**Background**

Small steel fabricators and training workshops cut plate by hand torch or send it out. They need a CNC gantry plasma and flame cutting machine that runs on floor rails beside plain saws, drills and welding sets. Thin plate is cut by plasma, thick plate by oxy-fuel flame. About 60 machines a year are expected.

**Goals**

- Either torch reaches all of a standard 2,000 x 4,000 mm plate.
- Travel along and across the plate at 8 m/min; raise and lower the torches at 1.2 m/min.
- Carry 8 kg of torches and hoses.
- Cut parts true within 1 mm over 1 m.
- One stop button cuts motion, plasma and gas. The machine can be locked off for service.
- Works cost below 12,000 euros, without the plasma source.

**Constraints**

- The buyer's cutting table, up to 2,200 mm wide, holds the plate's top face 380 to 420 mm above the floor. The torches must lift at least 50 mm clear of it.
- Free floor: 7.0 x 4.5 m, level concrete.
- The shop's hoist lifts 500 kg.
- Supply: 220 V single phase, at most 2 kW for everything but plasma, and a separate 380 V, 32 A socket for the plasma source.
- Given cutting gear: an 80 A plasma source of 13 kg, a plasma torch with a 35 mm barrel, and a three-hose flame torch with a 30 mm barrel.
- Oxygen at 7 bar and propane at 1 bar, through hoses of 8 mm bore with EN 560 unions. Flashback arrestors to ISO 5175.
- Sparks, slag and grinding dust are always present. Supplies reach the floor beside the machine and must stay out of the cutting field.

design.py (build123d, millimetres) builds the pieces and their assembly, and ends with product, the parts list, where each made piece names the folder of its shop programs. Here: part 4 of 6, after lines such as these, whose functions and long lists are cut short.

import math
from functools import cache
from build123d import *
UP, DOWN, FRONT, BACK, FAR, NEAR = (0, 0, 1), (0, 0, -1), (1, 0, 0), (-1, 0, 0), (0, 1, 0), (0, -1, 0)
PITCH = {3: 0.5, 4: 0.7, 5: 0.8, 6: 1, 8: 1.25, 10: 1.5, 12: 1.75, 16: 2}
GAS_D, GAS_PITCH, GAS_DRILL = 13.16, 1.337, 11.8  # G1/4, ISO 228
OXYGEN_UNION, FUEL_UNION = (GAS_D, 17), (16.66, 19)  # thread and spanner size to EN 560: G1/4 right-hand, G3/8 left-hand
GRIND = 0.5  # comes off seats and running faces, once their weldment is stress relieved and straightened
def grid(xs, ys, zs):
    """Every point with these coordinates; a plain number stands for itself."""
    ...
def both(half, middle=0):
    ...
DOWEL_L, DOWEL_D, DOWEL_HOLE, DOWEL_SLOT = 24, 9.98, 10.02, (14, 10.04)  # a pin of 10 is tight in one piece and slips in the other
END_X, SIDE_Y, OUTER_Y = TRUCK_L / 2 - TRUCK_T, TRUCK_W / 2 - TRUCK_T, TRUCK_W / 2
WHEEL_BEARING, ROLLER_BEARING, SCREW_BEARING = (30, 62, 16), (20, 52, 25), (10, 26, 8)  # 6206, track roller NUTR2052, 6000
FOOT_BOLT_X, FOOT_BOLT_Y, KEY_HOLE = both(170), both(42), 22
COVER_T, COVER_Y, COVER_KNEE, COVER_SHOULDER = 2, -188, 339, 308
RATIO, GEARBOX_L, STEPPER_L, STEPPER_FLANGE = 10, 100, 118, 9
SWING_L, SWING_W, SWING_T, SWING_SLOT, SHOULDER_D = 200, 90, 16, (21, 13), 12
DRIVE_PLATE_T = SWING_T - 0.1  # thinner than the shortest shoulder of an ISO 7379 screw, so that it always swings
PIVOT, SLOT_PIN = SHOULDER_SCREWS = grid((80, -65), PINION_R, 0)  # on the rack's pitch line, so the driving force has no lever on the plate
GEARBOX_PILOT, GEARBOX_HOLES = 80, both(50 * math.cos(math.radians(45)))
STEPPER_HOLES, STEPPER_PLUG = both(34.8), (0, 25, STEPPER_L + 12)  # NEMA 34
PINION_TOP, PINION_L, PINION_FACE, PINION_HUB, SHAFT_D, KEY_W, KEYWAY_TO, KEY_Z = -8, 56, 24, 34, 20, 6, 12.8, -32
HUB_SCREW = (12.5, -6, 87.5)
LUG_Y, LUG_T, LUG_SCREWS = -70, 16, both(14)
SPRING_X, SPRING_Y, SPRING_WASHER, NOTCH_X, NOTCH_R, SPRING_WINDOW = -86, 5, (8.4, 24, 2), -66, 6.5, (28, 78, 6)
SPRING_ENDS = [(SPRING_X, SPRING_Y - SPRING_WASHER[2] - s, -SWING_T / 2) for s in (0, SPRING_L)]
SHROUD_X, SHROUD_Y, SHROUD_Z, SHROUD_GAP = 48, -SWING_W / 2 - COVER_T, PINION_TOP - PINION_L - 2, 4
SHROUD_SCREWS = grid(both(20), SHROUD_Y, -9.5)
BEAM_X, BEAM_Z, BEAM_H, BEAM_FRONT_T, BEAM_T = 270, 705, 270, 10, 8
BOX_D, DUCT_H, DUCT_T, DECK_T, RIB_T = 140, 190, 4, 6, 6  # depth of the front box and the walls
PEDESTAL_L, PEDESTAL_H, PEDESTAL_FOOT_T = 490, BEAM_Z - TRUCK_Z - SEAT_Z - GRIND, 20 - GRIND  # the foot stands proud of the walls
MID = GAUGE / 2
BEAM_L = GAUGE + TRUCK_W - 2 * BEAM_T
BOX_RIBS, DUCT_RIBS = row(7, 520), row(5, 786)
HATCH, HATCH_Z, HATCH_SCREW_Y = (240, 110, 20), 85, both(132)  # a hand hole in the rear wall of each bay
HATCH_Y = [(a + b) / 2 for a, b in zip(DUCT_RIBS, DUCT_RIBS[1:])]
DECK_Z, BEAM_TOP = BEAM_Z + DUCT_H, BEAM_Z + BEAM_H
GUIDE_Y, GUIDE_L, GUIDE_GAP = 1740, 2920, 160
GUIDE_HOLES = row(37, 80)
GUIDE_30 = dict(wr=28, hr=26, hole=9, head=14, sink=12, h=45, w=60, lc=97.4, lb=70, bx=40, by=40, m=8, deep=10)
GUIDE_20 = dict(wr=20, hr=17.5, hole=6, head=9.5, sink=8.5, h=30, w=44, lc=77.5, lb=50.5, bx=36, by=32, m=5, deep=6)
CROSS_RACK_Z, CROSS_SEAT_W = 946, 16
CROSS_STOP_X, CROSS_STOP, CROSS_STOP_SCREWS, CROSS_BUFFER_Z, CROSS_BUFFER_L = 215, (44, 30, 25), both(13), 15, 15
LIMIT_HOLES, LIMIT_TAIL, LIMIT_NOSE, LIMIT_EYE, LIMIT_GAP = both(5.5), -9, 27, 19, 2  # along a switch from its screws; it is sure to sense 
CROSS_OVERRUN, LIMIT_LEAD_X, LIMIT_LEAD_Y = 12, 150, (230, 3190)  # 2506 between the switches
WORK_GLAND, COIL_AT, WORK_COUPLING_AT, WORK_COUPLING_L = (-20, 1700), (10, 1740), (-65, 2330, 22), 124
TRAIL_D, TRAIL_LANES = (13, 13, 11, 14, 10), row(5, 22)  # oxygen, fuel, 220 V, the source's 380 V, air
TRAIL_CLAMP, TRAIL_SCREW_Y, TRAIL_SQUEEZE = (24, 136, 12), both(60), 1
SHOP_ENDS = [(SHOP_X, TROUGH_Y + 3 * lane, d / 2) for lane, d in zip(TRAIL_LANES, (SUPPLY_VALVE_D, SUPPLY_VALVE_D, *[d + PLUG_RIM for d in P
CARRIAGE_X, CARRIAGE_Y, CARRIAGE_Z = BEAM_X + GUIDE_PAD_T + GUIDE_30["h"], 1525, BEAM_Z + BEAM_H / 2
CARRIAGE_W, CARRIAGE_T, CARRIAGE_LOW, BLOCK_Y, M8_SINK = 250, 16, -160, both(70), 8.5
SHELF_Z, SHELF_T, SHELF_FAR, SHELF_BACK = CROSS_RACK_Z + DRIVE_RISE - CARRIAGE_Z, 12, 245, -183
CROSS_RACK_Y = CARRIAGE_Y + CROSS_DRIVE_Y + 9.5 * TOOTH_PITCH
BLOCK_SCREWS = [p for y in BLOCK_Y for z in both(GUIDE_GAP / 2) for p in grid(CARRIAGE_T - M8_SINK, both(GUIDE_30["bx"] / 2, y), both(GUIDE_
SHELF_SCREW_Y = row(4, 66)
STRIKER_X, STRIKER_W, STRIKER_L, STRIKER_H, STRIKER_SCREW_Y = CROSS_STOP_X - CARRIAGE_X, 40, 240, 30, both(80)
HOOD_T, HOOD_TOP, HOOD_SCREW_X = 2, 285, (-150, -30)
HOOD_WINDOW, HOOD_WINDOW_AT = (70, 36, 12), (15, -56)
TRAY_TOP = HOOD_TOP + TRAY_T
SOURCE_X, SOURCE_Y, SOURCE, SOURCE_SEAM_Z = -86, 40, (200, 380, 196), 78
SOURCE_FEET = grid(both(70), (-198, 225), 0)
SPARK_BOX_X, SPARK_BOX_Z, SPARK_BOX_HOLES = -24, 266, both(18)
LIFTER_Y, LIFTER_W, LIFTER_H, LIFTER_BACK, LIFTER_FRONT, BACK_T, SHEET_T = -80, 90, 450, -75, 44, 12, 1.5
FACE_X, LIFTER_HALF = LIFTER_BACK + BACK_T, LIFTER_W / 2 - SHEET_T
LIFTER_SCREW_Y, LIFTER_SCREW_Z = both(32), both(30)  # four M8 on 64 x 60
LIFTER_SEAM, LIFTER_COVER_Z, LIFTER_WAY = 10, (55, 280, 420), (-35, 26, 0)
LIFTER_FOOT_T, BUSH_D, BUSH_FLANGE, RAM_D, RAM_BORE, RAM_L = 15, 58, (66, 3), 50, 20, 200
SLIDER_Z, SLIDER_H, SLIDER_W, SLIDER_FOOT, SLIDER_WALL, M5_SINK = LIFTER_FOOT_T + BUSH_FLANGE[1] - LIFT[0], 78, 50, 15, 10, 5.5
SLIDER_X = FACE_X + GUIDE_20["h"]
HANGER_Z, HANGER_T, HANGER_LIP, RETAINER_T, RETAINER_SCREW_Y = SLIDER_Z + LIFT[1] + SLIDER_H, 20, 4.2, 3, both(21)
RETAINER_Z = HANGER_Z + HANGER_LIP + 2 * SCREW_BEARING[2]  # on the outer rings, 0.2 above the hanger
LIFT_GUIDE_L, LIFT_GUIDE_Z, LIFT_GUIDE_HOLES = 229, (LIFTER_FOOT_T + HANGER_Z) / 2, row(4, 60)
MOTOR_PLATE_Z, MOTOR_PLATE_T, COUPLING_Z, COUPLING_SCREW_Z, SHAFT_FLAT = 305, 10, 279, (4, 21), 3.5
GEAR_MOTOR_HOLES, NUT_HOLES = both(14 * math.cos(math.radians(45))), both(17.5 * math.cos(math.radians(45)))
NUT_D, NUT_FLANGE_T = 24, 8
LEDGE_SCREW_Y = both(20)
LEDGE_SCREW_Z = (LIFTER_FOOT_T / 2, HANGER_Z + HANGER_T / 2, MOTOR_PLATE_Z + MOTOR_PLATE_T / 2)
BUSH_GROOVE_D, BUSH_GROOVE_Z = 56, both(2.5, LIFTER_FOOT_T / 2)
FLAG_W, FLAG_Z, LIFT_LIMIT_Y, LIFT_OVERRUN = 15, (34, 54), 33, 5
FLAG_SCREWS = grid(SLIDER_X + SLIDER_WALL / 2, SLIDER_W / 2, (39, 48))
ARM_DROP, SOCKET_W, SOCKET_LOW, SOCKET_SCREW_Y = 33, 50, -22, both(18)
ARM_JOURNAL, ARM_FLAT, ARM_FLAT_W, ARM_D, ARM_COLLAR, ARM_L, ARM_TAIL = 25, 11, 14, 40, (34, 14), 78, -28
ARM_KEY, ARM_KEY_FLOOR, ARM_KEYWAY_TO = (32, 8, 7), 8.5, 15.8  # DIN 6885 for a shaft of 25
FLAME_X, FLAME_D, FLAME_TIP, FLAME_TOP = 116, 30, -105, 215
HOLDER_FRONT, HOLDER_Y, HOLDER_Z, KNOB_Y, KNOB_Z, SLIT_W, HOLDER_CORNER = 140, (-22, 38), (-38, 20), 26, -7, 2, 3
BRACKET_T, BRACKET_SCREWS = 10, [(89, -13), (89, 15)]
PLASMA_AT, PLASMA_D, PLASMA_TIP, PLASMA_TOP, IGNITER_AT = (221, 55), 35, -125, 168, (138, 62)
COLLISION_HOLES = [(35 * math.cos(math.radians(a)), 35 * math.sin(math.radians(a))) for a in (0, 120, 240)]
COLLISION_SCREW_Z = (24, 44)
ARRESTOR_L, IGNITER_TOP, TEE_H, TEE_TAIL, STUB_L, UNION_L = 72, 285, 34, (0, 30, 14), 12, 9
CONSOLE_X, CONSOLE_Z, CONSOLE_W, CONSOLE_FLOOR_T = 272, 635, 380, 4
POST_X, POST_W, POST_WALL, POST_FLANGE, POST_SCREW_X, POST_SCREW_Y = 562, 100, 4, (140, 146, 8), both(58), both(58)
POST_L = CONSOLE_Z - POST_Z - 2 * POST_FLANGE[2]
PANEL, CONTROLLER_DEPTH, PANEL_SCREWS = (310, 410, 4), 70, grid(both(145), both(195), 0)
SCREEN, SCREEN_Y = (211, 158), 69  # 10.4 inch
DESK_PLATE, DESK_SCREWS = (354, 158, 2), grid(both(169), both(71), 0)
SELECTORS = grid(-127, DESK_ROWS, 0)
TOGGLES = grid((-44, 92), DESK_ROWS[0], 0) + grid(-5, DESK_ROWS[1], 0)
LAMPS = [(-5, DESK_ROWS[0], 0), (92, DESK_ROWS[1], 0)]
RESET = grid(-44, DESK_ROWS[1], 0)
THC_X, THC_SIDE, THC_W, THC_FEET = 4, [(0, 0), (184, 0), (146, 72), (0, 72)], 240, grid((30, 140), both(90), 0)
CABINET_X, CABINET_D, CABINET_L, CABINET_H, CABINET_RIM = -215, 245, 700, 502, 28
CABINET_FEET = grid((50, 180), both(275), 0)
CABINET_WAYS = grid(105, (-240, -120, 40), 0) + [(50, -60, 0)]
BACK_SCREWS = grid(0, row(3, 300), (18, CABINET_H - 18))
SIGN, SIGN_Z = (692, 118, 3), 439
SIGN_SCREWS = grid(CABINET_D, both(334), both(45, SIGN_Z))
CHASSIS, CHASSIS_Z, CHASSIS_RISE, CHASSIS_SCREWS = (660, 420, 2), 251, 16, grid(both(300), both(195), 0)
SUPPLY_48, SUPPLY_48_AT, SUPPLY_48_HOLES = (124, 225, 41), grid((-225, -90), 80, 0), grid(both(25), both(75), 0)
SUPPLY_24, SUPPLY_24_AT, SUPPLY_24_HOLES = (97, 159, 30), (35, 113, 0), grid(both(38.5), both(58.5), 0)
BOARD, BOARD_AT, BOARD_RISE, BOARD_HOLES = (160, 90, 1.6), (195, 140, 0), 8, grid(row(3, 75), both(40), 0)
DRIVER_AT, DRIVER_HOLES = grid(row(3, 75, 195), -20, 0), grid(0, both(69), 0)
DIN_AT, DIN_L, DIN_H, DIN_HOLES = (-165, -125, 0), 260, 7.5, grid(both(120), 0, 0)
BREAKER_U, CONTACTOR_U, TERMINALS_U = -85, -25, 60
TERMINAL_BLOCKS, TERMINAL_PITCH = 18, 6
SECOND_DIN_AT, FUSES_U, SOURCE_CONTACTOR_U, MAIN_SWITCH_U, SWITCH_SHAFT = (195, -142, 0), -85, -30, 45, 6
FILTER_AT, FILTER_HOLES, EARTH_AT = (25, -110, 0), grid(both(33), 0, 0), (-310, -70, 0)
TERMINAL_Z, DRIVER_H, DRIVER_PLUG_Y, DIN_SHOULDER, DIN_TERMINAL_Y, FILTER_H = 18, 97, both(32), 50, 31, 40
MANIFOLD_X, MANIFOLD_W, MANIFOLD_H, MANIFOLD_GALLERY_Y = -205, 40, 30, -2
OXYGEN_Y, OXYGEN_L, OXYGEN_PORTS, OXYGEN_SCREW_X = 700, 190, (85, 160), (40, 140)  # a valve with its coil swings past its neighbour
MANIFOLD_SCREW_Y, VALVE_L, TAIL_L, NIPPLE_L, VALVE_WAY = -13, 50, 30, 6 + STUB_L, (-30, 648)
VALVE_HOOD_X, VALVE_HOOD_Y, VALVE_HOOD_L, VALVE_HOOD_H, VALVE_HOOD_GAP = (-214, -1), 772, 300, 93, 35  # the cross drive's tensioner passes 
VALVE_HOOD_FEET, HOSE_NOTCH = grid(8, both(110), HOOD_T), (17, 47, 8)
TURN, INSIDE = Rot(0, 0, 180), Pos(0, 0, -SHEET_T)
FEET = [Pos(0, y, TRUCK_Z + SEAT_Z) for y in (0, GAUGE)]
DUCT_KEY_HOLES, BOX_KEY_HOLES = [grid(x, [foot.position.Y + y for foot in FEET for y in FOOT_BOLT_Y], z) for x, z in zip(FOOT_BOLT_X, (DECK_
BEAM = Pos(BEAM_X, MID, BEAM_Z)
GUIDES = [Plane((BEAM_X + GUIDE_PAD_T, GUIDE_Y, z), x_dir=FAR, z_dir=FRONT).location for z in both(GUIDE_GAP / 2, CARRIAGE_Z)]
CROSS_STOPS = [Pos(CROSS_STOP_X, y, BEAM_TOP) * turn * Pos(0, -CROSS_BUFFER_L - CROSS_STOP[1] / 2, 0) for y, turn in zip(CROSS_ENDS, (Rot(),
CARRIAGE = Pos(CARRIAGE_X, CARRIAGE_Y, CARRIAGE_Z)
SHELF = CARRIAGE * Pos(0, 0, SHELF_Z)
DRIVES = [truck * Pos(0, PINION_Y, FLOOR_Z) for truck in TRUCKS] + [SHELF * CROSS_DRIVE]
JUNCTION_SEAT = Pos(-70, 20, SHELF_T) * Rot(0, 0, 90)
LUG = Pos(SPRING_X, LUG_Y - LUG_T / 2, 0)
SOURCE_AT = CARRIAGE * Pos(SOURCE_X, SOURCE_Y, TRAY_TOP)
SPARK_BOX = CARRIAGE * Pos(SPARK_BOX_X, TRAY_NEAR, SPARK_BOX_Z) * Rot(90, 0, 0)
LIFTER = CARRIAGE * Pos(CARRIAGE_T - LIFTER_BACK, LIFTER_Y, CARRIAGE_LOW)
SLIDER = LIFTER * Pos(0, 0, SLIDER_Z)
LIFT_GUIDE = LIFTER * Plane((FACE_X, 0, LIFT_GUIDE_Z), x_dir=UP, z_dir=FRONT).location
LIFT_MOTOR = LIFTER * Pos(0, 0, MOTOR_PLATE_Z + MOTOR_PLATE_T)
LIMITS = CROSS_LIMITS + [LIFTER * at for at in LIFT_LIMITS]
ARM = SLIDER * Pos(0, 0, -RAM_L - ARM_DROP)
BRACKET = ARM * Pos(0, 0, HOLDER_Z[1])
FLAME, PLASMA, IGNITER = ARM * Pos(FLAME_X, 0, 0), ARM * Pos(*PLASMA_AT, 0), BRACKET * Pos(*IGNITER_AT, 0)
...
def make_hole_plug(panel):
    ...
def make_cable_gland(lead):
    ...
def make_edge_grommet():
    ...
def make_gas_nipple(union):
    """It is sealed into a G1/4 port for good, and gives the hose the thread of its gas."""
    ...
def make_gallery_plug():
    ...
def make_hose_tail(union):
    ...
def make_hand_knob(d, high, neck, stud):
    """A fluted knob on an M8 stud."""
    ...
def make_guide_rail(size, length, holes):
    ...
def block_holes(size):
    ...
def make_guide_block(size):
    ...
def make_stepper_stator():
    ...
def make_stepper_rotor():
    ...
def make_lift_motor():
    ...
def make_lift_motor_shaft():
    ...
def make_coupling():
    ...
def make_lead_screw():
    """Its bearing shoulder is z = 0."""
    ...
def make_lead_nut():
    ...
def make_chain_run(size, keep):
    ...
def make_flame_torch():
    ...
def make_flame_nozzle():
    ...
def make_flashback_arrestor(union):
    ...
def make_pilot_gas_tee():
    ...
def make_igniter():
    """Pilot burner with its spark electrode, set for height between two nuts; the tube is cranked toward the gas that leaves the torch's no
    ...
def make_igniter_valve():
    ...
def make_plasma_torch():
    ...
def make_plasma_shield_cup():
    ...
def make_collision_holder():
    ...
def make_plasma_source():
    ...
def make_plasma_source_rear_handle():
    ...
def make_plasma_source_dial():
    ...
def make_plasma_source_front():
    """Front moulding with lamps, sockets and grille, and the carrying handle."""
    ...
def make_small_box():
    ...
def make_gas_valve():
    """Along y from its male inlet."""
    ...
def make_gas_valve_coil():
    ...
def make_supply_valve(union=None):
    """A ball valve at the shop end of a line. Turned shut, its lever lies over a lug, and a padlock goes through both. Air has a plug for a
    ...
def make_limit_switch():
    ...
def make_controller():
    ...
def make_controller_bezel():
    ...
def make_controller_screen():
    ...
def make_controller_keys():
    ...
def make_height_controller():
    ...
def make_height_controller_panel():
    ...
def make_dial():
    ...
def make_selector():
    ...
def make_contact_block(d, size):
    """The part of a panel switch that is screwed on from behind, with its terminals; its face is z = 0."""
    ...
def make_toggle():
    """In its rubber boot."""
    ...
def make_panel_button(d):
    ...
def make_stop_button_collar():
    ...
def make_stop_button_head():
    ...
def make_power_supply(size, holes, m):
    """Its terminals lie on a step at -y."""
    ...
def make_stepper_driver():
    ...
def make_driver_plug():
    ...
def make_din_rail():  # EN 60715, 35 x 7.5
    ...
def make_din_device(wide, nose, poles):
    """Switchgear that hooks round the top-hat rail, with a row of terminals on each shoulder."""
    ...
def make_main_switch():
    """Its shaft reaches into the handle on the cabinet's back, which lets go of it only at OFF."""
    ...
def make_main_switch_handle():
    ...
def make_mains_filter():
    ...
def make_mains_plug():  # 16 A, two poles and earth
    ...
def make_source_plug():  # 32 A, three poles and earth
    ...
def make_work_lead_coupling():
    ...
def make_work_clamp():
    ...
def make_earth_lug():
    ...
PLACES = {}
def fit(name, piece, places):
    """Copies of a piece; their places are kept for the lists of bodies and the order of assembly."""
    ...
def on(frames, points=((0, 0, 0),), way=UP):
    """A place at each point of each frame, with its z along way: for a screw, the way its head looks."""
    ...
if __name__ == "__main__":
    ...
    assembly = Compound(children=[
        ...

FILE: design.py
        *fit("Gearbox screw", make_cap_screw(6, 25), on(DRIVES, grid(GEARBOX_HOLES, GEARBOX_HOLES, -DRIVE_PLATE_T), DOWN)),  # Gearbox screw
        *fit("Stepper motor stator", make_stepper_stator(), on(DRIVES, [(0, 0, GEARBOX_L)])),  # Stepper motor stator
        *fit("Stepper motor rotor", make_stepper_rotor(), on(DRIVES, [(0, 0, GEARBOX_L)])),  # Stepper motor rotor
        *fit("Stepper screw", make_cap_screw(6, 20), on(DRIVES, grid(STEPPER_HOLES, STEPPER_HOLES, GEARBOX_L + STEPPER_FLANGE))),  # Stepper screw
        *fit("Pinion key", make_key(), on(DRIVES, [(0, 0, KEY_Z)])),  # Pinion key
        *fit("Pinion", make_pinion(), on(DRIVES, [(0, 0, PINION_TOP - PINION_L)])),  # Pinion
        *fit("Pinion washer", make_ring(6.4, 28, 3), on(DRIVES, [(0, 0, PINION_TOP - PINION_L)], DOWN)),  # Pinion washer
        *fit("Pinion screw", make_button_screw(6, 30), on(DRIVES, [(0, 0, PINION_TOP - PINION_L - 3)], DOWN)),  # Pinion screw
        *fit("Shoulder screw", make_shoulder_screw(), on(DRIVES, SHOULDER_SCREWS, DOWN)),  # Shoulder screw
        *fit("Spring lug", make_spring_lug(), [drive * LUG for drive in DRIVES]),  # Spring lug
        *fit("Lug screw", make_cap_screw(6, 25), on(PLACES["Spring lug"], grid(LUG_SCREWS, 0, -SWING_T), DOWN)),  # Lug screw
        *fit("Drive spring", make_drive_spring(), on(DRIVES, SPRING_ENDS[1:], FAR)),  # Drive spring
        *fit("Spring spigot screw", make_cap_screw(8, 16), on(DRIVES, SPRING_ENDS[:1], NEAR)),  # Spring spigot screw
        *fit("Tension screw", make_hex_screw(8, 50, 13, 5.3), PLACES["Drive spring"]),  # Tension screw
        *fit("Seat washer", make_ring(*SPRING_WASHER), on(PLACES["Spring spigot screw"] + PLACES["Tension screw"], way=DOWN)),  # Seat washer
        *fit("Tension nut", make_nut(8, 13, 6.8), on(PLACES["Tension screw"], [(0, 0, -SPRING_WASHER[2])], DOWN)),  # Tension nut
        *fit("Tension lock nut", make_nut(8, 13, 4), on(DRIVES, [(SPRING_X, LUG_Y - LUG_T, -SWING_T / 2)], NEAR)),  # Tension lock nut
        *fit("Pinion guard", make_pinion_guard(), DRIVES),  # Pinion guard
        *fit("Pinion guard floor", make_pinion_guard_floor(), on(DRIVES, [(0, 0, SHROUD_Z)])),  # Pinion guard floor
        *fit("Pinion guard screw", make_button_screw(5, 10), on(DRIVES, SHROUD_SCREWS, NEAR)),  # Pinion guard screw
        # beam and pedestals
        BEAM * make_beam_front(),  # Beam front-1
        BEAM * make_beam_bottom(),  # Beam bottom-1
        BEAM * Pos(0, 0, BEAM_H - BEAM_T) * make_beam_top(),  # Beam top-1
        BEAM * Pos(-BOX_D, 0, 0) * make_beam_back(),  # Beam back-1
        *fit("Beam rib", make_beam_rib(), on(BEAM, grid(0, BOX_RIBS, 0))),  # Beam rib
        BEAM * make_duct_floor(),  # Duct floor-1
        BEAM * make_duct_deck(),  # Duct deck-1
        *fit("Duct rib", make_duct_rib(), on(BEAM, grid(0, DUCT_RIBS, 0))),  # Duct rib
        *fit("Beam end plate", make_beam_end_plate(), on(BEAM, grid(0, both((BEAM_L + BEAM_T) / 2), 0))),  # Beam end plate
        *fit("Pedestal inner plate", make_pedestal_inner_plate(), on(BEAM, grid(0, both(MID - OUTER_Y + BEAM_T / 2), 0))),  # Pedestal inner plate
        *fit("Pedestal wall", make_pedestal_wall(), on(on(BEAM, grid(0, both(MID), 0)), grid((-BEAM_T / 2, BEAM_T / 2 - PEDESTAL_L), 0, 0))),  # Pedestal wall
        *fit("Pedestal foot", make_pedestal_foot(), FEET),  # Pedestal foot
        *fit("Pedestal dowel", make_dowel(), on(FEET, grid(FOOT_BOLT_X, 0, -DOWEL_L / 2))),  # Pedestal dowel
        *fit("Pedestal screw", make_cap_screw(12, 35), on(FEET, grid(FOOT_BOLT_X, FOOT_BOLT_Y, PEDESTAL_FOOT_T))),  # Pedestal screw
        *fit("Beam hole plug", make_hole_plug(BEAM_T), on(Pos(), BOX_KEY_HOLES)),  # Beam hole plug
        *fit("Deck hole plug", make_hole_plug(DECK_T), on(Pos(), DUCT_KEY_HOLES[2:])),  # Deck hole plug
        *fit("Guide pad", make_guide_pad(), GUIDES),  # Guide pad
        *fit("Guide shoulder", make_guide_shoulder(), on(GUIDES, [(0, -GUIDE_30["wr"] / 2, GRIND)])),  # Guide shoulder
        Pos(BEAM_X - BOX_D, CROSS_RACK_Y, CROSS_RACK_Z) * Rot(0, 0, -90) * make_cross_rack_seat(),  # Cross rack seat-1
        *fit("Cross guide rail", make_guide_rail(GUIDE_30, GUIDE_L, GUIDE_HOLES), GUIDES),  # Cross guide rail
        *fit("Cross guide screw", make_cap_screw(8, 30), on(GUIDES, grid(GUIDE_HOLES, 0, GUIDE_30["hr"] - GUIDE_30["sink"]))),  # Cross guide screw
        *fit("Cross stop", make_cross_stop(), CROSS_STOPS),  # Cross stop
        *fit("Cross stop screw", make_cap_screw(6, 25), on(CROSS_STOPS, grid(CROSS_STOP_SCREWS, 0, CROSS_STOP[2] - 8))),  # Cross stop screw
        *fit("Cross buffer", make_buffer(20, CROSS_BUFFER_L, 6, 18), on(CROSS_STOPS, [(0, CROSS_STOP[1] / 2, CROSS_BUFFER_Z)], FAR)),  # Cross buffer
        *fit("Limit switch", make_limit_switch(), LIMITS[:2]),  # Limit switch
        *fit("Lift limit switch", make_limit_switch(), LIMITS[2:]),  # Lift limit switch
        *fit("Limit switch screw", make_cap_screw(3, 25), on(LIMITS, grid(LIMIT_HOLES, 0, 18))),  # Limit switch screw
        *fit("Mains gland", make_cable_gland(TRAIL_D[2]), on(Pos(MAINS_GLAND))),  # Mains gland
        *fit("Mains gland nut", make_nut(20, 26, 6), on(Pos(MAINS_GLAND), [(0, 0, -DECK_T)], DOWN)),  # Mains gland nut
        *fit("Source lead gland", make_cable_gland(TRAIL_D[3]), on(Pos(SOURCE_GLAND)) + on(Pos(*WORK_GLAND, BEAM_Z), way=DOWN)),  # Source lead gland
        *fit("Source lead gland nut", make_nut(20, 26, 6), on(Pos(SOURCE_GLAND), [(0, 0, -DECK_T)], DOWN) + on(Pos(*WORK_GLAND, BEAM_Z + DUCT_T))),  # Source lead gland nut
        *fit("Deck grommet", make_grommet(40, 34, DECK_T), on(Pos(), DECK_WAYS)),  # Deck grommet
        *fit("Beam grommet", make_grommet(14, 9, BEAM_T, 0.8), on(Pos(), grid(LIMIT_LEAD_X, LIMIT_LEAD_Y, BEAM_TOP))),  # Beam grommet
        *fit("Duct hatch", make_duct_hatch(), on(BEAM, grid(-PEDESTAL_L, HATCH_Y, HATCH_Z))),  # Duct hatch
        *fit("Hatch screw", make_button_screw(5, 8), on(PLACES["Duct hatch"], grid(-COVER_T, HATCH_SCREW_Y, 0), BACK)),  # Hatch screw
        *fit("Trailing line clamp", make_trailing_line_clamp(), TRAILS),  # Trailing line clamp
        *fit("Trailing clamp screw", make_cap_screw(6, 35), on(TRAILS, grid(-TRAIL_CLAMP[0], TRAIL_SCREW_Y, 0), BACK)),  # Trailing clamp screw
        Pos(SHOP_ENDS[2]) * Rot(0, -90, 0) * make_mains_plug(),  # Mains plug-1
        Pos(SHOP_ENDS[3]) * Rot(0, -90, 0) * make_source_plug(),  # Source plug-1
        SUPPLY_VALVES[0] * make_supply_valve(OXYGEN_UNION),  # Oxygen supply valve-1
        SUPPLY_VALVES[1] * make_supply_valve(FUEL_UNION),  # Fuel supply valve-1
        SUPPLY_VALVES[2] * make_supply_valve(),  # Air supply valve-1
        Pos(WORK_COUPLING_AT) * Rot(-90, 0, 0) * make_work_lead_coupling(),  # Work lead plug-1
        Pos(COIL_AT) * make_work_clamp(),  # Work clamp-1
        # gas train and chain
        OXYGEN * make_oxygen_manifold(),  # Oxygen manifold-1
        FUEL * make_fuel_manifold(),  # Fuel manifold-1
        *fit("Manifold screw", make_cap_screw(5, 35), on(Pos(), MANIFOLD_SCREWS)),  # Manifold screw
        VALVE_HOOD * make_valve_hood(),  # Valve hood-1
        VALVE_HOOD * Pos(0, VALVE_HOOD_L / 2, 0) * make_valve_hood_end(),  # Valve hood end-1
        *fit("Valve hood screw", make_button_screw(5, 8), on(VALVE_HOOD, VALVE_HOOD_FEET)),  # Valve hood screw
        *fit("Gas valve", make_gas_valve(), VALVES),  # Gas valve
        *fit("Gas valve coil", make_gas_valve_coil(), on(VALVES, [(0, VALVE_L / 2, 13)])),  # Gas valve coil
        *fit("Gallery plug", make_gallery_plug(), on(OXYGEN, [(OXYGEN_L, MANIFOLD_GALLERY_Y, MANIFOLD_H / 2)], FRONT)),  # Gallery plug
        *fit("Oxygen nipple", make_gas_nipple(OXYGEN_UNION), VALVE_OUTLETS[1:]),  # Oxygen nipple
        *fit("Oxygen inlet nipple", make_gas_nipple(OXYGEN_UNION), [OXYGEN_INLET]),  # Oxygen inlet nipple
        *fit("Fuel nipple", make_gas_nipple(FUEL_UNION), [VALVE_OUTLETS[0], FUEL_INLET]),  # Fuel nipple
        *fit("Hose tail", make_hose_tail(OXYGEN_UNION), on([*VALVE_OUTLETS[1:], OXYGEN_INLET], [(0, 0, NIPPLE_L)])),  # Hose tail
        *fit("Fuel hose tail", make_hose_tail(FUEL_UNION), on(PLACES["Fuel nipple"], [(0, 0, NIPPLE_L)])),  # Fuel hose tail
        CHAIN * make_chain_run(CHAIN_SIZE, Keep.BOTTOM),  # Drag chain fixed run-1
        CHAIN * make_chain_run(CHAIN_SIZE, Keep.TOP),  # Drag chain moving run-1
        *fit("Chain screw", make_cap_screw(5, 10), on(Pos(), CHAIN_SCREWS)),  # Chain screw
        # carriage
        *fit("Cross guide block", make_guide_block(GUIDE_30), [guide * Pos(CARRIAGE_Y - GUIDE_Y + y, 0, 0) * turn for guide in GUIDES for y, turn in zip(BLOCK_Y, (TURN, Rot()))]),  # Cross guide block
        CARRIAGE * make_carriage_plate(),  # Carriage plate-1
        *fit("Block screw", make_cap_screw(8, 16), on(CARRIAGE, BLOCK_SCREWS, FRONT)),  # Block screw
        SHELF * make_carriage_shelf(),  # Carriage shelf-1
        SHELF * Pos(STRIKER_X, 0, 0) * make_striker(),  # Striker-1

        *fit("Shelf screw", make_cap_screw(8, 25), on(SHELF, grid(STRIKER_X, STRIKER_SCREW_Y, SHELF_T) + grid(CARRIAGE_T / 2, SHELF_SCREW_Y, SHELF_T))),  # Shelf screw
        SHELF * JUNCTION_SEAT * make_small_box(),  # Carriage junction box-1
        CARRIAGE * Pos(0, 0, HOOD_TOP) * make_carriage_hood(),  # Carriage hood-1
        HOOD_FRONT * make_hood_front(),  # Hood front-1
        HOOD_FRONT * Pos(0, *HOOD_WINDOW_AT) * make_edge_grommet(),  # Hood grommet-1
        CARRIAGE * Pos(0, 0, TRAY_TOP) * make_source_tray(),  # Source tray-1
        *fit("Hood screw", make_button_screw(5, 10), on(SHELF, grid(HOOD_SCREW_X, -CARRIAGE_W / 2 - HOOD_T, SHELF_T / 2), NEAR) + on(SHELF, grid(HOOD_SCREW_X, SHELF_FAR + HOOD_T, SHELF_T / 2), FAR)),  # Hood screw
        SOURCE_AT * make_plasma_source(),  # Plasma source-1
        SOURCE_AT * make_plasma_source_front(),  # Plasma source front-1
        SOURCE_AT * make_plasma_source_rear_handle(),  # Plasma source rear handle-1
        SOURCE_AT * Pos(55, 5 - SOURCE[1] / 2, 144) * Rot(90, 0, 0) * make_plasma_source_dial(),  # Plasma source dial-1
        *fit("Source screw", make_cap_screw(5, 8), on(SOURCE_AT * Pos(0, 0, 3), SOURCE_FEET)),  # Source screw
        SPARK_BOX * make_small_box(),  # Ignition transformer-1
        *fit("Box screw", make_cap_screw(4, 12), on([SHELF * JUNCTION_SEAT, SPARK_BOX], grid(SPARK_BOX_HOLES, 0, 6))),  # Box screw
        # lifter
        LIFTER * make_lifter_back(),  # Lifter back-1
        *fit("Lifter screw", make_cap_screw(8, 20), on(LIFTER, grid(FACE_X - 5, LIFTER_SCREW_Y, [z - CARRIAGE_LOW for z in LIFTER_SCREW_Z]), FRONT)),  # Lifter screw
        LIFTER * make_lifter_foot(),  # Lifter foot-1
        LIFTER * make_ram_wiper_bush(),  # Ram wiper bush-1
        *fit("Bush set screw", make_set_screw(4, 12), on(LIFTER, [(BUSH_GROOVE_D / 2 + 12, 0, LIFTER_FOOT_T / 2)], FRONT)),  # Bush set screw
        LIFTER * Pos(0, 0, HANGER_Z) * make_bearing_hanger(),  # Bearing hanger-1
        LIFTER * Pos(0, 0, MOTOR_PLATE_Z) * make_lift_motor_plate(),  # Lift motor plate-1
        *fit("Ledge screw", make_cap_screw(5, 16), on(LIFTER, grid(LIFTER_BACK + M5_SINK, LEDGE_SCREW_Y, LEDGE_SCREW_Z), BACK)),  # Ledge screw
        LIFT_GUIDE * make_guide_rail(GUIDE_20, LIFT_GUIDE_L, LIFT_GUIDE_HOLES),  # Lift guide rail-1
        *fit("Lift guide screw", make_cap_screw(5, 20), on(LIFT_GUIDE, grid(LIFT_GUIDE_HOLES, 0, GUIDE_20["hr"] - GUIDE_20["sink"]))),  # Lift guide screw
        LIFT_GUIDE * Pos(SLIDER_Z + SLIDER_H / 2 - LIFT_GUIDE_Z, 0, 0) * make_guide_block(GUIDE_20),  # Lift guide block-1
        SLIDER * make_slider(),  # Slider-1
        *fit("Slider screw", make_cap_screw(5, 10), on(SLIDER, grid(SLIDER_X + SLIDER_WALL - M5_SINK, both(GUIDE_20["by"] / 2), both(GUIDE_20["bx"] / 2, SLIDER_H / 2)), FRONT)),  # Slider screw
        SLIDER * make_lift_flag(),  # Lift flag-1
        *fit("Flag screw", make_button_screw(3, 20), on(SLIDER * Pos(0, FLAG_W, 0), FLAG_SCREWS, FAR)),  # Flag screw
        SLIDER * make_ram(),  # Ram-1
        SLIDER * Pos(0, 0, SLIDER_FOOT) * make_lead_nut(),  # Lead screw nut-1
        *fit("Ram screw", make_cap_screw(5, 35), on(SLIDER, grid(NUT_HOLES, NUT_HOLES, SLIDER_FOOT + NUT_FLANGE_T))),  # Ram screw
        LIFTER * Pos(0, 0, HANGER_Z + HANGER_LIP) * make_lead_screw(),  # Lead screw-1
        *fit("Lift bearing outer ring", make_outer_ring(*SCREW_BEARING), on(LIFTER * Pos(0, 0, HANGER_Z + HANGER_LIP), grid(0, 0, (0, SCREW_BEARING[2])))),  # Lift bearing outer ring
        *fit("Lift bearing inner ring", make_inner_ring(*SCREW_BEARING), PLACES["Lift bearing outer ring"]),  # Lift bearing inner ring
        *fit("Lift bearing lock nut", make_nut(10, 16, 5, (14, 3)), on(LIFTER, [(0, 0, RETAINER_Z + 8)], DOWN)),  # Lift bearing lock nut
        LIFTER * Pos(0, 0, RETAINER_Z) * make_bearing_retainer(),  # Bearing retainer-1
        *fit("Retainer screw", make_button_screw(4, 10), on(LIFTER, grid(0, RETAINER_SCREW_Y, RETAINER_Z + RETAINER_T))),  # Retainer screw
        LIFTER * Pos(0, 0, COUPLING_Z) * make_coupling(),  # Coupling-1
        *fit("Coupling set screw", make_set_screw(4, 6), on(LIFTER * Pos(0, 0, COUPLING_Z), grid(SHAFT_FLAT + 6, 0, COUPLING_SCREW_Z), FRONT)),  # Coupling set screw
        LIFT_MOTOR * make_lift_motor(),  # Lift motor-1
        LIFT_MOTOR * make_lift_motor_shaft(),  # Lift motor shaft-1
        *fit("Lift motor screw", make_cap_screw(3, 16), on(LIFTER, grid(GEAR_MOTOR_HOLES, GEAR_MOTOR_HOLES, MOTOR_PLATE_Z), DOWN)),  # Lift motor screw
        LIFTER * make_lifter_cover(),  # Lifter cover-1
        LIFTER * Pos(0, LIFTER_W / 2, 0) * make_lifter_cover_side(),  # Lifter cover side-1
        LIFTER * Pos(0, 0, LIFTER_H) * make_lifter_lid(),  # Lifter lid-1
        *fit("Lifter grommet", make_grommet(20, 15), on(LIFTER * Pos(0, 0, LIFTER_H), [LIFTER_WAY])),  # Lifter grommet
        *fit("Lifter cover screw", make_button_screw(4, 8), [at for y, way in zip(both(LIFTER_W / 2), (NEAR, FAR)) for at in on(LIFTER, grid(LIFTER_BACK + BACK_T / 2, y, LIFTER_COVER_Z), way)]),  # Lifter cover screw
        # torches
        ARM * make_arm_socket(),  # Arm socket-1
        *fit("Arm socket screw", make_cap_screw(6, 65), on(ARM, grid(0, SOCKET_SCREW_Y, SOCKET_LOW), DOWN)),  # Arm socket screw
        ARM * Rot(0, 90, 0) * make_torch_arm(),  # Torch arm-1
        ARM * Pos(0, 0, ARM_KEY_FLOOR) * make_arm_key(),  # Arm key-1
        *fit("Arm screw", make_cap_screw(10, 120), on(ARM, [(ARM_TAIL, 0, 0)], BACK)),  # Arm screw
        *fit("Arm thumb screw", make_hand_knob(40, 10, 4, 16), on(ARM, [(0, 0, -ARM_FLAT - 16)], DOWN)),  # Arm thumb screw
        ARM * make_torch_clamp(),  # Torch clamp-1
        *fit("Clamp knob", make_hand_knob(48, 20, 14, 40), on(ARM, [(HOLDER_FRONT, KNOB_Y, KNOB_Z)], FRONT)),  # Clamp knob
        FLAME * make_flame_torch(),  # Flame torch-1
        FLAME * Pos(0, 0, FLAME_TIP) * make_flame_nozzle(),  # Flame nozzle-1
        TEE * make_pilot_gas_tee(),  # Pilot gas tee-1
        *fit("Flashback arrestor", make_flashback_arrestor(OXYGEN_UNION), ARRESTORS[1:]),  # Flashback arrestor
        *fit("Fuel flashback arrestor", make_flashback_arrestor(FUEL_UNION), ARRESTORS[:1]),  # Fuel flashback arrestor
        BRACKET * make_plasma_bracket(),  # Plasma bracket-1
        *fit("Bracket screw", make_cap_screw(5, 20), on(BRACKET, [(*p, BRACKET_T) for p in BRACKET_SCREWS])),  # Bracket screw
        IGNITER * make_igniter(),  # Igniter-1
        *fit("Igniter nut", make_nut(12, 17, 4), on(IGNITER, way=DOWN) + on(IGNITER, [(0, 0, BRACKET_T)])),  # Igniter nut
        IGNITER * Pos(0, 0, IGNITER_TOP) * make_igniter_valve(),  # Igniter valve-1
        BRACKET * Pos(*PLASMA_AT, BRACKET_T) * make_collision_holder(),  # Collision holder-1
        *fit("Collision holder screw", make_button_screw(5, 16), on(BRACKET * Pos(*PLASMA_AT, 0), [(*p, 0) for p in COLLISION_HOLES], DOWN)),  # Collision holder screw
        *fit("Torch set screw", make_set_screw(5, 20), on(BRACKET * Pos(*PLASMA_AT, BRACKET_T), grid(0, PLASMA_D / 2 + 20, COLLISION_SCREW_Z), FAR)),  # Torch set screw
        PLASMA * make_plasma_torch(),  # Plasma torch-1
        PLASMA * Pos(0, 0, PLASMA_TIP) * make_plasma_shield_cup(),  # Plasma shield cup-1
        # console
        POST * make_post_foot(),  # Post foot-1
        POST * Pos(0, 0, POST_FLANGE[2]) * make_post(),  # Post-1
        POST * Pos(0, 0, POST_FLANGE[2] + POST_L) * make_post_head(),  # Post head-1
        *fit("Post screw", make_cap_screw(8, 16), on(POST, grid(POST_SCREW_X, POST_SCREW_Y, POST_FLANGE[2]))),  # Post screw
        *fit("Console screw", make_cap_screw(8, 12), on(POST, grid(POST_SCREW_X, POST_SCREW_Y, POST_L + 2 * POST_FLANGE[2] + CONSOLE_FLOOR_T))),  # Console screw
        CONSOLE * make_console_floor(),  # Console floor-1
        CONSOLE * make_console_front(),  # Console front-1
        CONSOLE * Pos(0, -CONSOLE_W / 2, 0) * make_console_near_side(),  # Console near side-1
        CONSOLE * Pos(0, CONSOLE_W / 2, 0) * make_console_far_side(),  # Console far side-1
        *fit("Panel clinch nut", make_clinch_nut(4, 7.9), on(CONTROLLER * INSIDE, PANEL_SCREWS, DOWN) + on(DESK * INSIDE, DESK_SCREWS, DOWN) + on(CABINET * Pos(-SHEET_T, 0, 0), SIGN_SCREWS, BACK)),  # Panel clinch nut
        *fit("Panel screw", make_button_screw(4, 10), on(CONTROLLER * Pos(0, 0, PANEL[2]), PANEL_SCREWS) + on(DESK_TOP, DESK_SCREWS) + on(CABINET * Pos(SIGN[2], 0, 0), SIGN_SCREWS, FRONT)),  # Panel screw
        CONTROLLER * make_controller(),  # Controller-1
        CONTROLLER * make_controller_keys(),  # Controller keys-1
        CONTROLLER * Pos(0, SCREEN_Y, PANEL[2]) * make_controller_bezel(),  # Controller bezel-1
        CONTROLLER * Pos(0, SCREEN_Y, PANEL[2]) * make_controller_screen(),  # Controller screen-1
        DESK * make_desk_plate(),  # Desk plate-1
        *fit("Selector", make_selector(), on(DESK_TOP, SELECTORS)),  # Selector
        *fit("Selector contacts", make_contact_block(22, (30, 40, 43)), on(DESK, SELECTORS)),  # Selector contacts
        *fit("Toggle", make_toggle(), on(DESK_TOP, TOGGLES)),  # Toggle
        *fit("Toggle contacts", make_contact_block(12, (19, 29, 28)), on(DESK, TOGGLES)),  # Toggle contacts
        *fit("Reset button", make_panel_button(12), on(DESK_TOP, RESET)),  # Reset button
        *fit("Reset contacts", make_contact_block(12, (16, 16, 28)), on(DESK, RESET)),  # Reset contacts
        *fit("Pilot lamp", make_panel_button(8), on(DESK_TOP, LAMPS)),  # Pilot lamp
        *fit("Pilot lamp socket", make_contact_block(8, (11, 11, 28)), on(DESK, LAMPS)),  # Pilot lamp socket
        STOP_BUTTON * make_stop_button_collar(),  # Emergency stop collar-1
        STOP_BUTTON * make_stop_button_head(),  # Emergency stop button-1
        STOP_BUTTON * INSIDE * make_contact_block(22, (30, 38, 45)),  # Emergency stop contacts-1
        THC * make_height_controller(),  # Height controller-1
        THC * THC_PLANE.location * make_height_controller_panel(),  # Height controller panel-1
        *fit("Height controller dial", make_dial(), on(THC * THC_PLANE.location, grid((-12, 40), 6, 1.5))),  # Height controller dial
        *fit("Height controller screw", make_button_screw(4, 8), on(THC * INSIDE, THC_FEET, DOWN)),  # Height controller screw
        # cabinet
        CABINET * make_cabinet_shell(),  # Cabinet shell-1
        *fit("Cabinet end", make_cabinet_end(), [CABINET * Pos(CABINET_D / 2, 0, 0) * turn * Pos(0, -CABINET_L / 2, 0) for turn in (Rot(), TURN)]),  # Cabinet end
        *fit("Cabinet washer", make_ring(6.4, 18, 1.6), on(CABINET * Pos(0, 0, SHEET_T), CABINET_FEET)),  # Cabinet washer
        *fit("Cabinet screw", make_cap_screw(6, 10), on(PLACES["Cabinet washer"], [(0, 0, 1.6)])),  # Cabinet screw
        *fit("Cabinet grommet", make_grommet(40, 34), on(CABINET * Pos(0, 0, SHEET_T), CABINET_WAYS)),  # Cabinet grommet
        *fit("Back clinch nut", make_clinch_nut(5, 8.7), on(CABINET * Pos(SHEET_T, 0, 0), BACK_SCREWS, FRONT)),  # Back clinch nut
        CABINET * make_cabinet_back(),  # Cabinet back-1
        *fit("Cabinet back screw", make_button_screw(5, 10), on(CABINET * Pos(-SHEET_T, 0, 0), BACK_SCREWS, BACK)),  # Cabinet back screw
        CABINET * Pos(CABINET_D, 0, SIGN_Z) * make_sign_plate(),  # Sign plate-1
        *fit("Chassis standoff", make_ring(5, 7.1, CHASSIS_RISE), on(ON_CHASSIS * Pos(0, 0, -CHASSIS[2] - CHASSIS_RISE), CHASSIS_SCREWS)),  # Chassis standoff
        ON_CHASSIS * make_chassis_plate(),  # Chassis plate-1
        *fit("Chassis screw", make_button_screw(5, 10), on(ON_CHASSIS, CHASSIS_SCREWS)),  # Chassis screw
        *fit("Drive power supply", make_power_supply(SUPPLY_48, SUPPLY_48_HOLES, 4), on(ON_CHASSIS, SUPPLY_48_AT)),  # Drive power supply
        *fit("Drive supply screw", make_button_screw(4, 6), on(on(ON_CHASSIS * Pos(0, 0, -CHASSIS[2]), SUPPLY_48_AT), SUPPLY_48_HOLES, DOWN)),  # Drive supply screw
        *fit("Control power supply", make_power_supply(SUPPLY_24, SUPPLY_24_HOLES, 3), on(ON_CHASSIS, [SUPPLY_24_AT])),  # Control power supply
        *fit("Control supply screw", make_button_screw(3, 6), on(ON_CHASSIS * Pos(0, 0, -CHASSIS[2]) * Pos(SUPPLY_24_AT), SUPPLY_24_HOLES, DOWN)),  # Control supply screw
        *fit("Stepper driver", make_stepper_driver(), on(ON_CHASSIS, DRIVER_AT)),  # Stepper driver
        *fit("Driver plug", make_driver_plug(), on(PLACES["Stepper driver"], grid(0, DRIVER_PLUG_Y, DRIVER_H))),  # Driver plug
        *fit("Top-hat rail", make_din_rail(), DINS),  # Top-hat rail
        DIN * Pos(BREAKER_U, 0, 0) * make_din_device(36, 22, 2),  # Circuit breaker-1
        DIN * Pos(CONTACTOR_U, 0, 0) * make_din_device(45, 36, 4),  # Contactor-1
        DIN * Pos(TERMINALS_U, 0, 0) * make_din_device(TERMINAL_BLOCKS * TERMINAL_PITCH, 15, TERMINAL_BLOCKS),  # Terminal row-1
        SECOND_DIN * Pos(FUSES_U, 0, 0) * make_din_device(48, 18, 6),  # Fuse terminal row-1
        SECOND_DIN * Pos(SOURCE_CONTACTOR_U, 0, 0) * make_din_device(45, 36, 4),  # Source contactor-1
        SECOND_DIN * Pos(MAIN_SWITCH_U, 0, 0) * make_main_switch(),  # Main switch-1
        *fit("Main switch handle", make_main_switch_handle(), on(CABINET * Pos(-SHEET_T, 0, 0), [SWITCH_HANDLE_AT], BACK)),  # Main switch handle
        *fit("Main switch handle nut", make_nut(22, 28, 6), on(CABINET, [SWITCH_HANDLE_AT], FRONT)),  # Main switch handle nut
        ON_CHASSIS * Pos(FILTER_AT) * make_mains_filter(),  # Mains filter-1
        *fit("Switchgear screw", make_button_screw(4, 8), on(on(ON_CHASSIS * Pos(0, 0, 4), DRIVER_AT), DRIVER_HOLES) + on(DIN * Pos(0, 0, 1), DIN_HOLES) + on(ON_CHASSIS * Pos(FILTER_AT) * Pos(0, 0, 1), FILTER_HOLES)),  # Switchgear screw
        *fit("Chassis clinch nut", make_clinch_nut(4, 7.9), on(ON_CHASSIS * Pos(0, 0, -CHASSIS[2]), SWITCHGEAR_HOLES, DOWN)),  # Chassis clinch nut
        *fit("Earth stud", make_clinch_stud(), [at * Pos(0, 0, -t) for at, t in zip(EARTHS, (CHASSIS[2], SHEET_T, SHEET_T))]),  # Earth stud
        *fit("Earth ring terminal", make_earth_lug(), EARTHS),  # Earth ring terminal
        *fit("Earth nut", make_nut(5, 8, 4.7, (7.5, 1.5)), on(EARTHS[:3], [(0, 0, 1)])),  # Earth nut
        *fit("Earth screw", make_cap_screw(5, 8), on(EARTHS[3:], [(0, 0, 1)])),  # Earth screw
        *fit("Board standoff", make_ring(3, 4.2, BOARD_RISE + CHASSIS[2]), on(ON_CHASSIS * Pos(BOARD_AT) * Pos(0, 0, -CHASSIS[2]), BOARD_HOLES)),  # Board standoff
        ON_CHASSIS * Pos(BOARD_AT) * Pos(0, 0, BOARD_RISE) * make_relay_board(),  # Relay board-1
        *fit("Board screw", make_button_screw(3, 6), on(ON_CHASSIS * Pos(BOARD_AT) * Pos(0, 0, BOARD_RISE + BOARD[2]), BOARD_HOLES)),  # Board screw
    ])

    # ------------------------------------------------------------ pieces
    BLUE, WHITE, DARK = "#089ce8 paint", "#e8e6da paint", "#33383c paint"
    S235, DC01, ALUMINIUM = "mild steel S235", "steel DC01", "aluminium 6061-T6"
    MADE = [
        (S235, BLUE, ["Truck floor", "Truck inner side", "Main truck outer side", "Far truck outer side", "Truck rib", "Main truck top", "Far truck top", "Main truck end", "Far truck end", "Cover tab",
                      "Scraper pad", "Beam front", "Beam bottom", "Beam top", "Beam back", "Beam rib", "Duct floor", "Duct deck", "Duct rib", "Beam end plate", "Pedestal inner plate", "Pedestal wall",
                      "Pedestal foot", "Guide pad", "Guide shoulder", "Tow arm", "Cross rack seat", "Post foot", "Post", "Post head", "Axle keeper", "Cross stop", "Trailing line clamp"]),
        (S235, DARK, ["Sole plate", "Long sole plate", "Rail foot", "Rail web", "Rail rack seat", "Fish plate", "End stop", "Carriage shelf", "Source tray"]),
        (S235, "blackened steel", ["Rail clamp", "Trip block", "Drive plate", "Spring lug", "Striker", "Bearing retainer", "Lift flag"]),
        (S235, "#6b5c52 paint", ["Carriage plate"]),
        (S235, "#a9654a paint", ["Plasma bracket"]),
        ("structural steel S355", "steel", ["Rail head"]),
        ("steel C45", "steel", ["Rack", "Wheel", "Roller sleeve"]),
        ("steel C45", BLUE, ["Axle"]),
        ("steel C45", "#80605a paint", ["Torch arm"]),
        ("alloy steel 42CrMo4", "steel", ["Pinion", "Eccentric stud"]),
        ("spring steel", "blackened steel", ["Drive spring"]),
        (S235, "steel", ["Bearing spacer", "Axle spacer"]),
        (S235, WHITE, ["Console floor"]),
        (DC01, WHITE, ["Main cover", "Far drive guard", "Far guard lid", "Console front", "Console near side", "Console far side", "Cabinet shell", "Cabinet end", "Cabinet back"]),
        (DC01, DARK, ["Carriage hood", "Hood front", "Lifter cover", "Lifter cover side", "Lifter lid", "Pinion guard", "Pinion guard floor"]),
        (DC01, BLUE, ["Duct hatch", "Valve hood", "Valve hood end"]),
        ("galvanised steel DX51D", "zinc steel", ["Chassis plate", "Chain trough"]),
        (ALUMINIUM, "aluminium", ["Lifter back", "Lifter foot", "Bearing hanger", "Lift motor plate", "Slider", "Torch clamp"]),
        (ALUMINIUM, "#202022 paint", ["Ram", "Arm socket"]),
        ("aluminium 5052-H32", "aluminium", ["Desk plate"]),
        ("aluminium 5052-H32", "#d9dedb paint", ["Sign plate"]),
        ("steel C45", "grey steel", ["Main scraper", "Far scraper"]),
        ("brass C360", "brass", ["Oxygen manifold", "Fuel manifold"]),
        ("acetal (POM)", "black plastic", ["Ram wiper bush"]),
        ("FR4", "green", ["Relay board"]),
    ]
    STANDARD = {
        "ISO4762 M12x35": ["Rail clamp screw", "Pedestal screw"], "ISO4762 M10x120": ["Arm screw"], "ISO4762 M10x80": ["End stop screw"], "ISO4762 M10x20": ["Fish plate screw"],
        "ISO4017 M8x50": ["Tension screw"], "ISO4762 M8x30": ["Cross guide screw"], "ISO4762 M8x25": ["Shelf screw"], "ISO4762 M8x20": ["Lifter screw"], "ISO4762 M8x16": ["Block screw", "Post screw", "Tow arm screw", "Spring spigot screw"], "ISO4762 M8x12": ["Console screw"],
        "ISO4762 M6x65": ["Arm socket screw"], "ISO4762 M6x40": ["Trip block screw"], "ISO4762 M6x35": ["Trailing clamp screw"],
        "ISO4762 M6x25": ["Gearbox screw", "Lug screw", "Cross stop screw"], "ISO4762 M6x20": ["Stepper screw"], "ISO4762 M6x16": ["Keeper screw", "Trough screw", "Long chain screw"], "ISO4762 M6x12": ["Scraper screw"], "ISO4762 M6x10": ["Cabinet screw"],
        "ISO4762 M5x35": ["Manifold screw", "Ram screw"], "ISO4762 M5x20": ["Lift guide screw", "Bracket screw"], "ISO4762 M5x16": ["Ledge screw", "Hub clamp screw"], "ISO4762 M5x10": ["Chain screw", "Slider screw"],
        "ISO4762 M5x8": ["Source screw", "Earth screw"], "ISO4762 M4x12": ["Box screw"], "ISO4762 M3x25": ["Limit switch screw"], "ISO4762 M3x16": ["Lift motor screw"],
        "ISO7380 M6x30": ["Rack screw", "Pinion screw"], "ISO7380 M5x16": ["Collision holder screw"], "ISO7380 M5x10": ["Hood screw", "Cabinet back screw", "Chassis screw", "Cover screw", "Pinion guard screw"], "ISO7380 M4x10": ["Retainer screw", "Panel screw"],
        "ISO7380 M5x8": ["Hatch screw", "Valve hood screw"], "ISO7380 M4x8": ["Lifter cover screw", "Height controller screw", "Switchgear screw"], "ISO7380 M4x6": ["Drive supply screw"], "ISO7380 M3x20": ["Flag screw"], "ISO7380 M3x6": ["Control supply screw", "Board screw"],
        "ISO4026 M4x6": ["Coupling set screw"], "ISO4026 M4x12": ["Bush set screw"], "ISO4026 M5x20": ["Torch set screw"], "ISO4026 M12x30": ["Jack screw"], "ISO2338 10x24": ["Pedestal dowel", "Rail dowel"], "ISO7089 M5": ["Cover washer"],
        "ISO7040 M16": ["Roller lock nut"], "ISO7040 M5": ["Earth nut"], "ISO4032 M8": ["Tension nut"], "ISO4035 M8": ["Tension lock nut"],
        "CLINCH M4": ["Panel clinch nut", "Chassis clinch nut"], "CLINCH M5": ["Back clinch nut"], "STUD M5x10": ["Earth stud"], "STANDOFF M5x16": ["Chassis standoff"], "STANDOFF M3x10": ["Board standoff"],
        "BEARING 6000": ["Lift bearing outer ring", "Lift bearing inner ring"],
    }

    def thread(male, d, points, way, length, pitch=None):
        return [{"male": male, "d": d, "pitch": pitch or PITCH[d], "from": p, "to": tuple(Vector(p) + Vector(way) * length)} for p in points]

    def stud(d, length, pitch=None, z=0):
        return thread(True, d, [(0, 0, z)], DOWN, length, pitch)

    def bore(d, length, pitch=None):
        return thread(False, d, [(0, 0, 0)], UP, length, pitch)

    def stub(union, z, places=((0, 0),)):
        return thread(True, union[0], [(*p, z) for p in places], DOWN, STUB_L, GAS_PITCH)

    def nut(union):
        return bore(union[0], -UNION_L, GAS_PITCH)

    # Units as sold: each of their parts with its material, finish, grams and threads
    UNITS = {
        "ball bearing 6206-2RS, 30 x 62 x 16, 19.5 kN": {"Wheel bearing outer ring": ("bearing steel", "steel", 145), "Wheel bearing inner ring": ("bearing steel", "steel", 55)},
        "track roller bearing NUTR2052-X, 20 x 52 x 25, thick cylindrical outer ring, sealed, 41 kN static": {"Side roller outer ring": ("bearing steel", "steel", 240), "Side roller inner ring": ("bearing steel", "steel", 80)},
        "profile rail and carriage 30, standard, 2920 long, 38.7 kN": {"Cross guide rail": ("bearing steel", "ground steel", 13050), "Cross guide block": ("bearing steel", "grey steel", 880, thread(False, 8, block_holes(GUIDE_30), DOWN, 10))},
        "profile rail and carriage 20, standard, 229 long, 17.8 kN": {"Lift guide rail": ("bearing steel", "ground steel", 505), "Lift guide block": ("bearing steel", "grey steel", 300, thread(False, 5, block_holes(GUIDE_20), DOWN, 6))},
        "planetary gearbox 90, 10:1, for NEMA 34, 50 N m, sealed, clamping input hub": {
            "Gearbox housing": ("steel", "aluminium", 2700, thread(False, 6, grid(GEARBOX_HOLES, GEARBOX_HOLES, 0), UP, 14) + thread(False, 6, grid(STEPPER_HOLES, STEPPER_HOLES, GEARBOX_L), DOWN, 14)),
            "Gearbox output shaft": ("steel", "ground steel", 300, thread(False, 6, [(0, 0, -48)], UP, 20)), "Gearbox input hub": ("steel", "steel", 250, thread(False, 5, [(HUB_SCREW[0], 0.75, HUB_SCREW[2])], FAR, 12))},
        "NEMA stepper motor 34, 86 x 118, shaft 14, 8.5 N m, 6 A": {"Stepper motor stator": ("laminated steel", "black paint", 2500), "Stepper motor rotor": ("steel", "ground steel", 1300)},
        "planetary gear motor 36 mm, 24 V, 300 rpm, 0.6 N m, with suppression capacitor": {
            "Lift motor": ("steel", "zinc steel", 365, thread(False, 3, grid(GEAR_MOTOR_HOLES, GEAR_MOTOR_HOLES, 0), UP, 7)), "Lift motor shaft": ("steel", "steel", 12)},
        "trapezoidal lead screw Tr16x4, 230 of thread, with flanged bronze nut": {"Lead screw": ("stainless steel 303", "steel", 340, stud(10, 10, 1, 26)), "Lead screw nut": ("bronze", "bronze", 135)},
        "bearing lock nut M10x1": {"Lift bearing lock nut": ("steel", "blackened steel", 8, bore(10, 8, 1))},
        "flexible shaft coupling 20 x 25, bores 8, 2 N m": {"Coupling": ("aluminium", "aluminium", 16, thread(False, 4, grid(4, 0, COUPLING_SCREW_Z), FRONT, 6))},
        "gearbox shaft key 6 x 6 x 28, round ends": {"Pinion key": ("steel C45", "bright steel", 7.6)},
        "parallel key DIN6885 A 8 x 7 x 32, steel C45": {"Arm key": ("steel C45", "bright steel", 13.3)},
        "large washer ISO7093 M8, 24 x 2": {"Seat washer": ("steel", "zinc steel", 6.2)},
        "large washer ISO7093 M12, 37 x 3": {"Rail clamp washer": ("steel", "zinc steel", 22)},
        "large washer ISO7093 M6, 18 x 1.6": {"Cabinet washer": ("steel", "zinc steel", 2.8)},
        "thick washer DIN6340 M6, 17 x 3, hardened to 350 HV": {"Scraper washer": ("steel", "grey steel", 4.6)},
        "shaft end washer 6.4 x 28 x 3": {"Pinion washer": ("steel", "zinc steel", 14)},
        "shoulder screw 12 x 16, M10, ISO 7379, 12.9": {"Shoulder screw": ("alloy steel 12.9", "blackened steel", 37, stud(10, 13, z=-3))},
        "rubber buffer 30 x 20, stud M8": {"Track buffer": ("rubber", "black rubber", 32, stud(8, 20))},
        "rubber buffer 20 x 15, stud M6": {"Cross buffer": ("rubber", "black rubber", 12, stud(6, 18))},
        "rubber grommet for a 40 mm hole, 1.5 mm panel": {"Cabinet grommet": ("rubber", "black rubber", 5)},
        "rubber grommet for a 40 mm hole, 6 mm panel": {"Deck grommet": ("rubber", "black rubber", 6)},
        "rubber grommet for a 14 mm hole, 8 mm panel": {"Beam grommet": ("rubber", "black rubber", 2)},
        "rubber edge grommet strip for a 2 mm panel, 190 long": {"Hood grommet": ("rubber", "black rubber", 6)},
        "rubber grommet for a 20 mm hole, 20 x 15, 1.5 mm panel": {"Lifter grommet": ("rubber", "black rubber", 2)},
        "nylon cable gland M20 with lock nut, for a lead of 11 mm": {"Mains gland": ("pa6", "black plastic", 13, stud(20, 13, 1.5)), "Mains gland nut": ("pa6", "black plastic", 2, bore(20, 6, 1.5))},
        "nylon cable gland M20 with lock nut, for a lead of 12 to 14 mm": {"Source lead gland": ("pa6", "black plastic", 11, stud(20, 13, 1.5)), "Source lead gland nut": ("pa6", "black plastic", 2, bore(20, 6, 1.5))},
        "rubber blind grommet for a 22 mm hole, 8 mm panel": {"Beam hole plug": ("rubber", "black rubber", 2.5)},
        "rubber blind grommet for a 22 mm hole, 6 mm panel": {"Deck hole plug": ("rubber", "black rubber", 2.2)},
        "knurled thumb screw 40, M8 x 16": {"Arm thumb screw": ("aluminium", "aluminium", 40, stud(8, 16))},
        "knurled clamping knob 48, stud M8 x 40": {"Clamp knob": ("aluminium", "#d8d2bc paint", 115, stud(8, 40))},
        "drag chain 25 x 103, least bend radius 100, 50 links, with end brackets": {"Drag chain fixed run": ("pa6", "black plastic", 1300), "Drag chain moving run": ("pa6", "black plastic", 1100)},
        "drag chain 45 x 134, bend radius 150, 45 links, with end brackets, self-supporting to 2.8 m": {"Long drag chain fixed run": ("pa6", "black plastic", 4300), "Long drag chain moving run": ("pa6", "black plastic", 1200)},
        "gas solenoid valve 2/2, G1/4, 24 V DC 6 W, closed at rest, degreased for oxygen": {
            "Gas valve": ("brass", "brass", 230, thread(True, GAS_D, [(0, 0, 0)], NEAR, 9, GAS_PITCH) + thread(False, GAS_D, [(0, VALVE_L, 0)], NEAR, 12, GAS_PITCH)), "Gas valve coil": ("copper in epoxy", "black plastic", 110)},
        "gas nipple G1/4 to G1/4 right-hand, EN 560, degreased for oxygen": {"Oxygen nipple": ("brass", "brass", 28, stud(GAS_D, 9, GAS_PITCH) + stub(OXYGEN_UNION, NIPPLE_L))},
        "gas nipple G1/4 to G1/4 right-hand, EN 560, with bronze gauze of 100 micron, degreased for oxygen": {"Oxygen inlet nipple": ("brass", "brass", 29, stud(GAS_D, 9, GAS_PITCH) + stub(OXYGEN_UNION, NIPPLE_L))},
        "gas nipple G1/4 to G3/8 left-hand, EN 560, for fuel gas": {"Fuel nipple": ("brass", "brass", 42, stud(GAS_D, 9, GAS_PITCH) + stub(FUEL_UNION, NIPPLE_L))},
        "headless brass screw plug G1/4, degreased for oxygen": {"Gallery plug": ("brass", "brass", 8, stud(GAS_D, 9, GAS_PITCH))},
        "padlockable ball valve for oxygen, union nut G1/4 right-hand, EN 560, with crimped tail for hose of 8 bore, degreased": {"Oxygen supply valve": ("brass", "brass", 220, nut(OXYGEN_UNION))},
        "padlockable ball valve for fuel gas, notched union nut G3/8 left-hand, EN 560, with crimped tail for hose of 8 bore": {"Fuel supply valve": ("brass", "brass", 220, nut(FUEL_UNION))},
        "padlockable ball valve for air, with plug for a quick coupling and push-in joint for hose of 10": {"Air supply valve": ("brass", "brass", 220)},
        "oxygen hose tail with union nut G1/4 right-hand, EN 560, and crimp ferrule, for hose of 8 bore": {"Hose tail": ("brass", "brass", 30, nut(OXYGEN_UNION))},
        "fuel hose tail with notched union nut G3/8 left-hand, EN 560, and crimp ferrule, for hose of 8 bore": {"Fuel hose tail": ("brass", "brass", 33, nut(FUEL_UNION))},
        "fuel gas tee G3/8 left-hand, with union nut, side tail and crimp ferrule": {"Pilot gas tee": ("brass", "brass", 85, nut(FUEL_UNION) + stub(FUEL_UNION, TEE_H))},
        "flashback arrestor for oxygen, ISO 5175, union nut G1/4 right-hand, with hose tail and crimp ferrule": {"Flashback arrestor": ("brass", "#8a6a48 paint", 150, nut(OXYGEN_UNION))},
        "flashback arrestor for fuel gas, ISO 5175, union nut G3/8 left-hand, with hose tail and crimp ferrule": {"Fuel flashback arrestor": ("brass", "#8a6a48 paint", 150, nut(FUEL_UNION))},
